**Product**
A 1.5 mL sample loop for the rotary injection valve of an ICP spectrometer: a coil of narrow tube with a screw fitting at each end. It stores one measured dose of sample until the valve sends it on.

**Who needs it**
Analysis labs running dilute nitric and hydrochloric acid samples. A loop stays on the valve for weeks.

**Goals and targets**
- Volume: 1.5 mL, within 5%.
- Filling: one loop volume of water at 20 °C in 5 s, at 0.5 bar suction across the loop.
- Pressure: 5 bar in service, 12 bar proof.
- A tightened end withstands a 10 N pull.
- Less than 1 µL of sample trapped at each end.
- No wetted metal. Air bubbles must be visible.
- 5 to 60 °C; acid drips and ethanol wiping outside.
- Nothing drops off when an end is unscrewed.

**Fit**
- Two 1/4-28 UNF ports (6.35 mm, pitch 0.907 mm), with a flat floor 8 mm down and thread crests at 5.36 mm or more.
- Tightened to 400 N mm with the lab's 6.35 mm spanner.
- Lies in a space of 140 × 120 × 15 mm.
- Each free end reaches at least 80 mm from where the coil is held.
- Under 10 g, as it hangs from its own fittings.
- Loops of several bores hang side by side. This one's colour code is black, readable at each port.

**Business**
- 500 loops a year.
- Making cost: 40 dollars or less.
- Tooling: 2,000 dollars in total.

**Maker**
A small plastics turning and tubing shop. It has no coil winder, and one person assembles at a bench.

# The design

**How much tube, and how thick**

The volume is bore area times length, so the bore comes first. A 0.8 mm bore needs 2,980 mm of tube. At 0.5 bar, laminar flow gives 0.17 mL/s, or nearly 9 s to fill, against the 5 s allowed. A 1.6 mm bore in 3.18 mm tube needs only 746 mm, but that tube weighs 9.5 g and the fittings take the loop past 10 g.

I take 1.59 mm tube with a 1.02 mm bore. Its area is 0.817 mm², so 1,850 mm holds 1.51 mL. Straight-pipe flow is 0.72 mL/s, a 2.1 s fill; the curvature adds resistance, and I expect about 3 s.

An error of 0.02 mm on the bore moves the volume by 4%, while 5 mm of length moves it by 0.3%. So the bench measures each lot's bore and trims the length to suit.

The material is PFA. It stands the acids, is translucent enough to show bubbles, and comes as extruded stock. At 12 bar the stress at the bore is 1.2 × (1.59² + 1.02²)/(1.59² − 1.02²) = 2.9 MPa, against a yield of roughly 9 MPa when warm.

**Keeping nearly two metres in order**

The two free ends take about 190 mm, which leaves some 1,660 mm to coil. On a 40 mm diameter that is 13 turns, and a single layer stands 21 mm high, over the 15 mm limit. Six turns, plus one more 53 mm pass where the coil is held, average 85 mm across. They put seven strands side by side there, and seven pack neatly: six round one. Five turns would be 102 mm across and leave an uneven bundle of six.

PFA takes little set at room temperature, so something must hold the turns. A bobbin is the obvious answer, but an 80 mm polypropylene drum, 10 mm wide with a 2 mm wall, weighs 4.4 g before it has flanges. Added to a 6 g loop, that breaks the mass limit, and it is one more piece to make. I use a bought clear heat-shrink sleeve instead, 53 mm long and 5.6 mm across once shrunk. As sold it is 6.4 mm wide, so the turns thread through it, and its 2:1 shrink closes it on the 4.8 mm bundle. At the front the turns fan out freely in half circles of 38 to 42 mm radius, where the bending strain is about 2%.

**Sealing a soft tube on a flat floor**

Three ends are possible. A flared tube needs a heated tool, and a spoiled flare costs tube from a wound coil. A nut with its own sealing cone turns against the port's floor as it tightens and rubs the seal. I choose a separate ferrule, which the nut pushes ahead of it. The ferrule's flat face and the tube's end land together on the floor, so no pocket is left under them.

The grip has to come from length, because the tube wall is soft. With friction of 0.15, a seat of 10° half angle turns each newton of thrust into about 3 N of squeeze; a 45° seat gives 0.7 N. So the ferrule is slender: 5.5 mm long, with a cone running from 4.24 mm at the rim to 2.7 mm at the tip. Its half angle is 9.3°, a little sharper than the seat, so the tip closes on the tube first and then the whole cone bears.

At 400 N mm the thrust is about 400/(0.2 × 6.35) = 315 N. The sealing face, 4.7 mm across inside its chamfer with a 1.6 mm bore, carries 21 MPa. The ferrule's section at the nut's mouth carries 315/11.2 = 28 MPa. PTFE would flow at that. PCTFE holds it cold, stands the acids, and still yields enough at the tip to swage onto the tube.

The nut's seat is being wedged open. Its mean hoop stress is about 940 N/(2π × 3.7 mm²) = 40 MPa, with more at the thin lip. Polypropylene is out, so the nut is PEEK. The first 3.3 mm of the nut is a plain 5 mm nose. It swells as the cone bites, and a threaded nose could bind in the port. The price is thread length: with the floor 8 mm down, 3.6 full threads engage. At 315 N they see about 8 MPa in shear, which PEEK carries several times over, but the nut doesn't suit a shallower port.

When tight, the nut has advanced 0.48 mm from first touch, and its nose is still 0.25 mm short of the ferrule's rim. Torque therefore sets the squeeze, not a stop. The head stays about 4 mm clear of the valve, which leaves the spanner room.

Behind each nut sits a black heat-shrink marker, 2.3 mm across. It carries the colour code, and because the nut's rear opening is only 2.1 mm, it also keeps the nut from wandering up the tube. The swaged ferrule holds the nut at the other end.

**Making 500 a year**

Moulds for nut and ferrule might cost 5,000 dollars each. That breaks the tooling budget, and over 500 loops it adds 20 dollars apiece, half the cost aim. Both pieces are turned from rod instead.

The nut is threaded, drilled, bored and parted off in one chucking, then its flats are milled. That asks for a relief behind the thread, a 2.5 mm pilot hole that lets a small boring bar reach the seat, and a 1.8 mm through bore that stays under ten diameters deep. The ferrule's face, bore and taper are also cut in one chucking, so that they run true to each other.

The tube is cut square and wound by hand on an 80 mm former. Both kinds of sleeve are bought and cut to length.

**Order at the bench**

1. Cut the tube, then wind it, passing the free end through the loose clear sleeve on each turn.
2. Even up the free ends and shrink the clear sleeve.
3. Slide on and shrink the black markers. They go before the nuts, which they can't pass.
4. Slide on the nuts, head first, then the ferrules, taper first.
5. Tighten each nut in a dummy port with the tube pushed against the floor. This swages the ferrule and sets the tube flush.
6. Leak-test, weigh a water fill, flush and dry.

**Check against the brief**

- Volume: met, 1.51 mL, provided each lot's bore is measured.
- Filling: met by calculation, about 3 s. The ferrules neck the bore to an estimated 0.9 mm, but only over a few millimetres.
- Pressure: the wall meets 12 bar. The blow-out force on an end is 1.2 × 1.99 mm² = 2.4 N; the ends are to be tested.
- 10 N pull: missed at the worst sizes. I estimate just over 10 N at nominal size, but about 4.5 N with the thinnest tube, the widest ferrule bore and low thrust. That is still above the blow-out force. Before release, the ferrules must be bored to fit each lot of tube closely and must bite into it, as proved by pull tests at low thrust. The bite's shape and depth have still to be worked out: a deeper one may neck the tube further and slow the fill.
- Trapped sample: to be tested. A tube end recessed by 0.1 mm leaves 0.2 µL. The widest ferrule bore round the thinnest tube leaves another 0.16 mm² × 5.5 mm = 0.9 µL before tightening, but the squeeze should close most of that.
- No wetted metal: met. Only PFA and PCTFE touch the sample.
- Visible bubbles: met in the bare tube only. The coil sleeve is clear, because a white one would hide seven strands of 53 mm, a fifth of the tube. A trial must still show whether a bubble can be seen in the bundle's middle strand. The markers and nuts hide some 67 mm, about 4%: can the buyer accept that?
- Acid drips and ethanol: met by the choice of plastics.
- 5 to 60 °C: to be tested. The ferrule will creep when warm, and the nut may need nipping up. The thrust left after weeks on the valve has still to be worked out.
- Nothing drops off: to be tested. Each swaged tip should keep its set in a waist of the tube, and so hold ferrule and nut.
- Ports and spanner: met. The rim and nose are 5 mm across, and the flats 6.35 mm.
- 400 N mm: to be tested. The nut's relief sees 17 MPa in torsion. A slippery thread could raise the thrust to an estimated 550 N, where the nose's lip just yields. The lip must be made thicker, with a smaller seat mouth and a ferrule to match.
- Space: met, about 118 × 97 × 7 mm lying flat.
- Reach: met, at least 89 mm from the clear sleeve to each end.
- Mass: met, about 6 g.
- Colour code: met, a black marker behind each nut.
- Tooling: not costed. There are no moulds, only a former and a dummy port, to be priced against the 2,000 dollars.
- Making cost: not costed. Turned pieces, stock tube and bought sleeves serve it, but they and the bench time need adding up against 40 dollars.

The model doesn't yet have the closely fitted, biting ferrules, the thicker nut lips or the loose collars needed before release.

Three points stay open. The nut may drag the ferrule and tube round in its last half turn and rub the seal. With equal friction, the seat grips about three times as hard as the floor, so a loose collar is needed between nut and ferrule. The thickest tube, 1.615 mm, is a light push into the smallest ferrule bore, until the bores follow each lot. And the right nut draws back 8 mm and bares its ferrule, but the left one has only 1 mm, so that ferrule's tip stays hidden; its marker must sit at least 4 mm behind the nut.

design.py (build123d, millimetres) builds the pieces and their assembly, and ends with product, the parts list, where each made piece names the folder of its shop programs. Its other words: bodies: what moves as one, the first standing still; joins: how the copies of a body hold; joints: a tree, each at 0 in the pose drawn; lifted: off the floor for this move; flexible: thin and springy; stops: copies that meet at the end of a range; order: each copy with the way it comes from, and how far; show: about six seconds of the product at work; part_of: the larger machine; in_place: wound, tied or threaded where it sits; yearly: how many are made in a year; spec: the ratings, loads, sizes and flows of such a product.

FILE: design.py
"""PFA sample loop, 1.5 mL, with a 1/4-28 flat-bottom fitting on each end."""
from math import degrees, radians, sqrt, tan

from build123d import *


# Tube: 1/16 x 0.040 in, its outside within 0.025; its 1,850 mm, cut square and within 5, hold 1.5 mL
TUBE_D = 1.59
TUBE_BORE = 1.02

# Nut: 1/4-28 UNF, for a flat-bottom port
THREAD_D, THREAD_PITCH = 6.35, 25.4 / 28
NOSE_D, NOSE_L = 5, 3.3
THREAD_L, RELIEF_L = 6.9, 0.9  # the relief is as wide across as the nose
HEAD_D, HEAD_FLATS, HEAD_L = 7.1, 6.35, 5
THREAD_END = NOSE_L + THREAD_L
HEAD_AT = THREAD_END + RELIEF_L
NUT_L = HEAD_AT + HEAD_L
THREAD_CHAMFER, HEAD_CHAMFER, EDGE = 0.4, 0.4, 0.15
NUT_BORE = 1.8
SEAT_D, SEAT_ANGLE = 4.1, 10  # mouth and half angle of the cone that closes the ferrule
PILOT_D, PILOT_L = 2.5, 5.3  # the cone runs out into this hole, which leaves room ahead of the ferrule's tip

# Ferrule: its flat face seals on the port's floor. A slender cone behind the rim grips the tube along its length
RIM_D, RIM_L = 5, 0.8
TIP_D, TAPER_ANGLE = 2.7, 9.3  # a little sharper than the seat: the tip closes first, then the whole cone bears
FERRULE_L = 5.5
ROOT_D = TIP_D + 2 * (FERRULE_L - RIM_L) * tan(radians(TAPER_ANGLE))
FERRULE_BORE = 1.6  # pin-gauged to 0.03 over; once swaged, the tip keeps about 1.53 and sits in a waist of the tube
NUT_AT = FERRULE_L - (SEAT_D - TIP_D) / 2 / tan(radians(SEAT_ANGLE))  # from the tube's end, with the seat on the tip

# Heat-shrink sleeves, as shrunk; R is the curve of the tube inside them
SLEEVE_D, SLEEVE_R, SLEEVE_SPAN = 5.6, 42, 72  # the span is in degrees
MARKER_D, MARKER_R, MARKER_L = 2.3, 80, 17.5
MARKER_SPAN = degrees(MARKER_L / MARKER_R)
GRIP_D = TUBE_D - 0.04  # they squeeze the tube to this

# Coil: six turns, wound clockwise from above, that lie tight in the sleeve and fan out, clear of each other, at the front
STRAND_PITCH = 1.62  # the strands touch in the sleeve, and are drawn a hair apart
PACKING = [-30, -90, -150, 150, 90, None, 30]  # the seven strands in the sleeve as wound, by their angle round the middle one
TURNS = [  # the front of each turn is a half circle: its y, then x and z of its right end and of its left
    (-5.1, (41.8, 2.1), (-41.7, 0.8)),
    (-5.4, (40.1, 0.8), (-39.0, 0.8)),
    (-5.6, (38.0, 1.4), (-38.4, 3.9)),
    (-7.2, (37.9, 3.6), (-39.4, 6.3)),
    (-8.1, (39.0, 5.9), (-40.5, 2.8)),
    (-10.0, (40.4, 4.0), (-41.4, 5.2)),
]

# The two tails, equally long, as they lie: the tube's end, and the heading from there in degrees from +y toward +x
TAILS = {"left": (-58, -49, -2.5), "right": (50, -52, 5)}
DRAW_BACK = {"left": 1, "right": 8}  # room between nut and marker; the markers are placed by hand


def strand_arc(angle):
    """One strand's way through the coil sleeve, from left to right."""
    offset = Vector() if angle is None else Vector(STRAND_PITCH, 0).rotate(Axis.Z, angle)
    middle = Vector(0, SLEEVE_R + offset.X, SLEEVE_D / 2 + offset.Y)
    return ThreePointArc([middle.rotate(Axis.Z, SLEEVE_SPAN * t) for t in (0.5, 0, -0.5)])


def front_arc(y, right, left):
    return TangentArc((right[0], y, right[1]), (left[0], y, left[1]), tangent=(0, -1, 0))


def blend(before, after):
    """Two tangent arcs from the end of one curve to the start of the next."""
    chord, ways = after @ 0 - before @ 1, before % 1 + after % 0
    leg = chord.dot(chord) / (chord.dot(ways) + sqrt(chord.dot(ways) ** 2 + (4 - ways.dot(ways)) * chord.dot(chord)))
    knee = (before @ 1 + after @ 0 + (before % 1 - after % 0) * leg) / 2
    first = TangentArc(before @ 1, knee, tangent=before % 1)
    return [first, TangentArc(knee, after @ 0, tangent=first % 1)]


def tail_plane(side, along=0):
    """On a tail's straight end: z runs up the tube, and x toward the coil."""
    x, y, heading = TAILS[side]
    way = Vector(0, 1, 0).rotate(Axis.Z, -heading)
    inward = way.rotate(Axis.Z, -90 if side == "left" else 90)
    return Plane((x, y, HEAD_FLATS / 2), x_dir=inward, z_dir=way).offset(along)


def marker_plane(side):
    return tail_plane(side, NUT_AT + NUT_L + DRAW_BACK[side])


def marker_points(side):
    """Start, middle and end of the tube under a marker."""
    offsets = [Vector(MARKER_R, 0, 0) - Vector(MARKER_R, 0, 0).rotate(Axis.Y, MARKER_SPAN * t) for t in (0, 0.5, 1)]
    return [marker_plane(side).from_local_coords(offset) for offset in offsets]


def tube_path():
    """The tube's centre line, edge by edge from the left end to the right."""
    arcs = [ThreePointArc(marker_points("left")), strand_arc(PACKING[0])]
    for turn, angle in zip(TURNS, PACKING[1:]):
        arcs += [front_arc(*turn), strand_arc(angle)]
    arcs.append(ThreePointArc(marker_points("right")[::-1]))
    path = [Line(tail_plane("left").origin, arcs[0] @ 0), arcs[0]]
    for before, after in zip(arcs, arcs[1:]):
        path += [*blend(before, after), after]
    path.append(Line(arcs[-1] @ 1, tail_plane("right").origin))
    return [curve.edge() for curve in path]


def make_tube():
    path = Wire(tube_path())
    with BuildPart() as tube:
        with BuildSketch(tail_plane("left")):
            Circle(TUBE_D / 2)
            Circle(TUBE_BORE / 2, mode=Mode.SUBTRACT)
        sweep(path=path)
    return tube.part


def make_nut():
    """Nose on z = 0, head up."""
    with BuildPart() as nut:
        with BuildSketch(Plane.XZ) as section:
            Polygon((0, 0), (NOSE_D / 2, 0), (NOSE_D / 2, NOSE_L),  # nose
                    (THREAD_D / 2, NOSE_L + THREAD_CHAMFER), (THREAD_D / 2, THREAD_END - THREAD_CHAMFER),  # thread
                    (NOSE_D / 2, THREAD_END), (NOSE_D / 2, HEAD_AT),  # relief
                    (HEAD_D / 2, HEAD_AT), (HEAD_D / 2, NUT_L), (0, NUT_L), align=None)  # head
            chamfer(section.vertices().group_by(Axis.X)[-1], HEAD_CHAMFER)
            chamfer(section.vertices().group_by(Axis.Y)[0].sort_by(Axis.X)[-1], EDGE)
        revolve(axis=Axis.Z)
        with BuildSketch(Plane.XY.offset(HEAD_AT)):  # spanner flats
            Circle(HEAD_D)
            RegularPolygon(HEAD_FLATS / 2, 6, major_radius=False, mode=Mode.SUBTRACT)
        extrude(amount=HEAD_L, mode=Mode.SUBTRACT)
        with Locations((0, 0, NUT_L)):  # bore, eased where the tube leaves it
            CounterSinkHole(NUT_BORE / 2, NUT_BORE / 2 + EDGE, counter_sink_angle=90)
        with Locations(-Plane.XY):  # ferrule seat
            CounterSinkHole(PILOT_D / 2, SEAT_D / 2, PILOT_L, counter_sink_angle=2 * SEAT_ANGLE)
        with Locations(-Plane.XY.offset(PILOT_L)):  # the pilot drill's point
            CounterSinkHole(NUT_BORE / 2, PILOT_D / 2, counter_sink_angle=118)
    return nut.part


def make_ferrule():
    """Sealing face on z = 0, taper up."""
    with BuildPart() as ferrule:
        with BuildSketch(Plane.XZ) as section:
            Polygon((0, 0), (RIM_D / 2, 0), (RIM_D / 2, RIM_L),  # rim
                    (ROOT_D / 2, RIM_L), (TIP_D / 2, FERRULE_L), (0, FERRULE_L), align=None)  # cone
            chamfer(section.vertices().group_by(Axis.Y)[0].sort_by(Axis.X)[-1], EDGE)
        revolve(axis=Axis.Z)
        Hole(FERRULE_BORE / 2)
    return ferrule.part


def make_coil_sleeve():
    """About the coil's axis, its middle on +y."""
    with BuildPart() as sleeve:
        with BuildSketch(Plane.YZ.rotated((0, 0, -SLEEVE_SPAN / 2))), Locations((SLEEVE_R, 0)):
            Circle(SLEEVE_D / 2)
            Circle(STRAND_PITCH + GRIP_D / 2, mode=Mode.SUBTRACT)
        revolve(axis=Axis.Z, revolution_arc=SLEEVE_SPAN)
    return sleeve.part


def make_marker_sleeve():
    """From the origin up z, curving toward +x."""
    with BuildPart() as marker:
        with BuildSketch():
            Circle(MARKER_D / 2)
            Circle(GRIP_D / 2, mode=Mode.SUBTRACT)
        revolve(axis=Axis((MARKER_R, 0, 0), (0, 1, 0)), revolution_arc=MARKER_SPAN)
    return marker.part


if __name__ == "__main__":
    nut, ferrule, marker = make_nut(), make_ferrule(), make_marker_sleeve()
    assembly = Compound(children=[
        Location() * make_tube(),  # Tube-1
        Pos(0, 0, SLEEVE_D / 2) * make_coil_sleeve(),  # Coil sleeve-1
        *[marker_plane(side).location * marker for side in TAILS],  # Marker sleeve
        *[tail_plane(side, NUT_AT).location * nut for side in TAILS],  # Nut
        *[tail_plane(side).location * ferrule for side in TAILS],  # Ferrule
    ])

BAR = 5  # working pressure
PORT_DEPTH = 8  # the least for this plain nose: three full threads hold in the 1/4-28 flat-bottom port
SQUEEZE = 0.48  # the nut's advance up to 400 N mm; it seals with the nose still clear of the rim
CLEAR_BORE = 0.9  # under a tightened ferrule's tip
LANDED = round(360 * (PORT_DEPTH - NUT_AT - NOSE_L) / THREAD_PITCH)  # degrees of the nut until the ferrule meets the floor
BEDDED = LANDED + 80  # until the tip has closed on the tube
TIGHT = LANDED + round(360 * SQUEEZE / THREAD_PITCH)
ENDS = list(enumerate(TAILS, 1))
HEADS = {side: {"grip": f"Nut-{n}", "at": tail_plane(side, NUT_AT + HEAD_AT + HEAD_L / 2).origin, "hold": "Tube-1"} for n, side in ENDS}
SEATED = [["Nut-1", "Ferrule-1"], ["Ferrule-1", "Tube-1"], "thread friction in the port", "ferrule on the port's floor"]
product = {
    "name": "PFA sample loop, 1.5 mL",
    "yearly": 500,
    "part_of": "injection valve of an ICP spectrometer",
    "pieces": {
        # tube and ferrules are translucent, and the coil sleeve is clear
        "Tube": {"folder": "tube", "material": "PFA", "finish": "#d5dcea plastic", "flexible": True},
        "Nut": {"folder": "nut", "material": "PEEK", "finish": "#dccdc0 plastic",
                "threads": [{"male": True, "d": THREAD_D, "pitch": THREAD_PITCH, "from": [0, 0, NOSE_L], "to": [0, 0, THREAD_END]}]},
        "Ferrule": {"folder": "ferrule", "material": "PCTFE", "finish": "#b4bcd0 plastic"},
        "Coil sleeve": {"bought": "heat-shrink sleeve 6.4 mm 2:1, clear, 53 long", "material": "LDPE", "finish": "#e6eaf2 plastic", "flexible": True},
        "Marker sleeve": {"bought": "heat-shrink sleeve 2.4 mm 2:1, black, 17.5 long", "material": "LDPE", "finish": "black plastic", "flexible": True},
    },
    "bodies": {"loop": ["Tube-1"], **{f"{side} nut": [f"Nut-{n}"] for n, side in ENDS}},
    "joins": [["Coil sleeve-1", "Tube-1", "press"],  # the sleeves slide on loose and are shrunk with hot air
              *[[f"Marker sleeve-{n}", "Tube-1", "press"] for n, _ in ENDS],
              *[[f"Ferrule-{n}", "Tube-1", "crimp"] for n, _ in ENDS]],  # swaged by its nut in a dummy port, whose floor sets the tube flush
    # below 0, in a port, the nut squeezes the ferrule
    "joints": [{"name": side, "type": "turn-slide", "on": "loop", "moves": f"{side} nut", "at": tail_plane(side, NUT_AT).origin,
                "axis": tail_plane(side).z_dir, "range": [-SQUEEZE, DRAW_BACK[side]], "lifted": True} for side in TAILS],
    "stops": [{"joint": f"{side}.slide", "at": at, "between": [f"Nut-{n}", f"{piece}-{n}"]}
              for n, side in ENDS for at, piece in ((-SQUEEZE, "Ferrule"), (DRAW_BACK[side], "Marker sleeve"))],
    "order": [
        {"put": ["Coil sleeve-1"]},
        {"put": ["Tube-1"], "in_place": "wound"},
        *[{"put": [f"Marker sleeve-{n}"], "from": -tail_plane(side).z_dir, "travel": 45} for n, side in ENDS],
        *[{"put": [f"{piece}-{n}"], "from": -tail_plane(side).z_dir, "travel": 20} for piece in ("Nut", "Ferrule") for n, side in ENDS],
    ],
    "spec": {
        "mates": [[f"Nut-{n}", "1/4-28 fitting"] for n, _ in ENDS],
        "wetted": ["Tube-1", "Ferrule-1", "Ferrule-2"],
        "meets": ["water", "ethanol", "nitric acid", "hydrochloric acid"],
        "range_c": [5, 60], "bar": BAR, "grams": 6,
        "flows": [{"of": "water", "bar": BAR, "in": tail_plane("left", RIM_L).origin, "out": tail_plane("right", RIM_L).origin, "bore": CLEAR_BORE}],
        "loads": [{"in": "Tube-1", "bar": BAR}],
        "acts": [
            {"act": "lift", "mate": "bench", "grip": "Coil sleeve-1", "at": [0, SLEEVE_R, SLEEVE_D / 2], "by": ["weight"],
             "curve": [[0, 0], [1, 0.06], [50, 0.06]], "source": "worked"},
            {"act": "draw the nut back to inspect the ferrule", "joint": "right.slide", "from": 0, "to": DRAW_BACK["right"], **HEADS["right"],
             "by": [["Nut-2", "Tube-1"]], "curve": [[0, 0.002], [DRAW_BACK["right"], 0.002]], "source": "worked"},
            {"act": "slide the nut up to the ferrule", "joint": "right.slide", "from": DRAW_BACK["right"], "to": 0, **HEADS["right"],
             "by": [["Nut-2", "Tube-1"]], "curve": [[DRAW_BACK["right"], 0.002], [0, 0.002]], "source": "worked"},
            # the same at both ends, with the coil held up
            {"act": "fitting nut", "mate": "1/4-28 port", "from": 0, "to": TIGHT, **HEADS["left"], "by": SEATED,
             "curve": [[0, 5], [LANDED, 10], [BEDDED, 100], [TIGHT, 400]], "source": "worked; 340 to 450 N mm is another make's torque"},
            {"act": "undo the fitting nut", "mate": "1/4-28 port", "from": TIGHT, "to": 0, **HEADS["left"], "by": SEATED,
             "curve": [[TIGHT, 300], [BEDDED, 75], [LANDED, 10], [0, 5]], "source": "worked"},
        ],
    },
    "show": [{"move": {f"{side}.slide": DRAW_BACK[side] for side in TAILS}, "seconds": 1.5},
             {"move": {f"{side}.slide": 0 for side in TAILS}, "seconds": 1.5},
             {"move": {f"{side}.turn": -360 for side in TAILS}, "seconds": 3}],
}
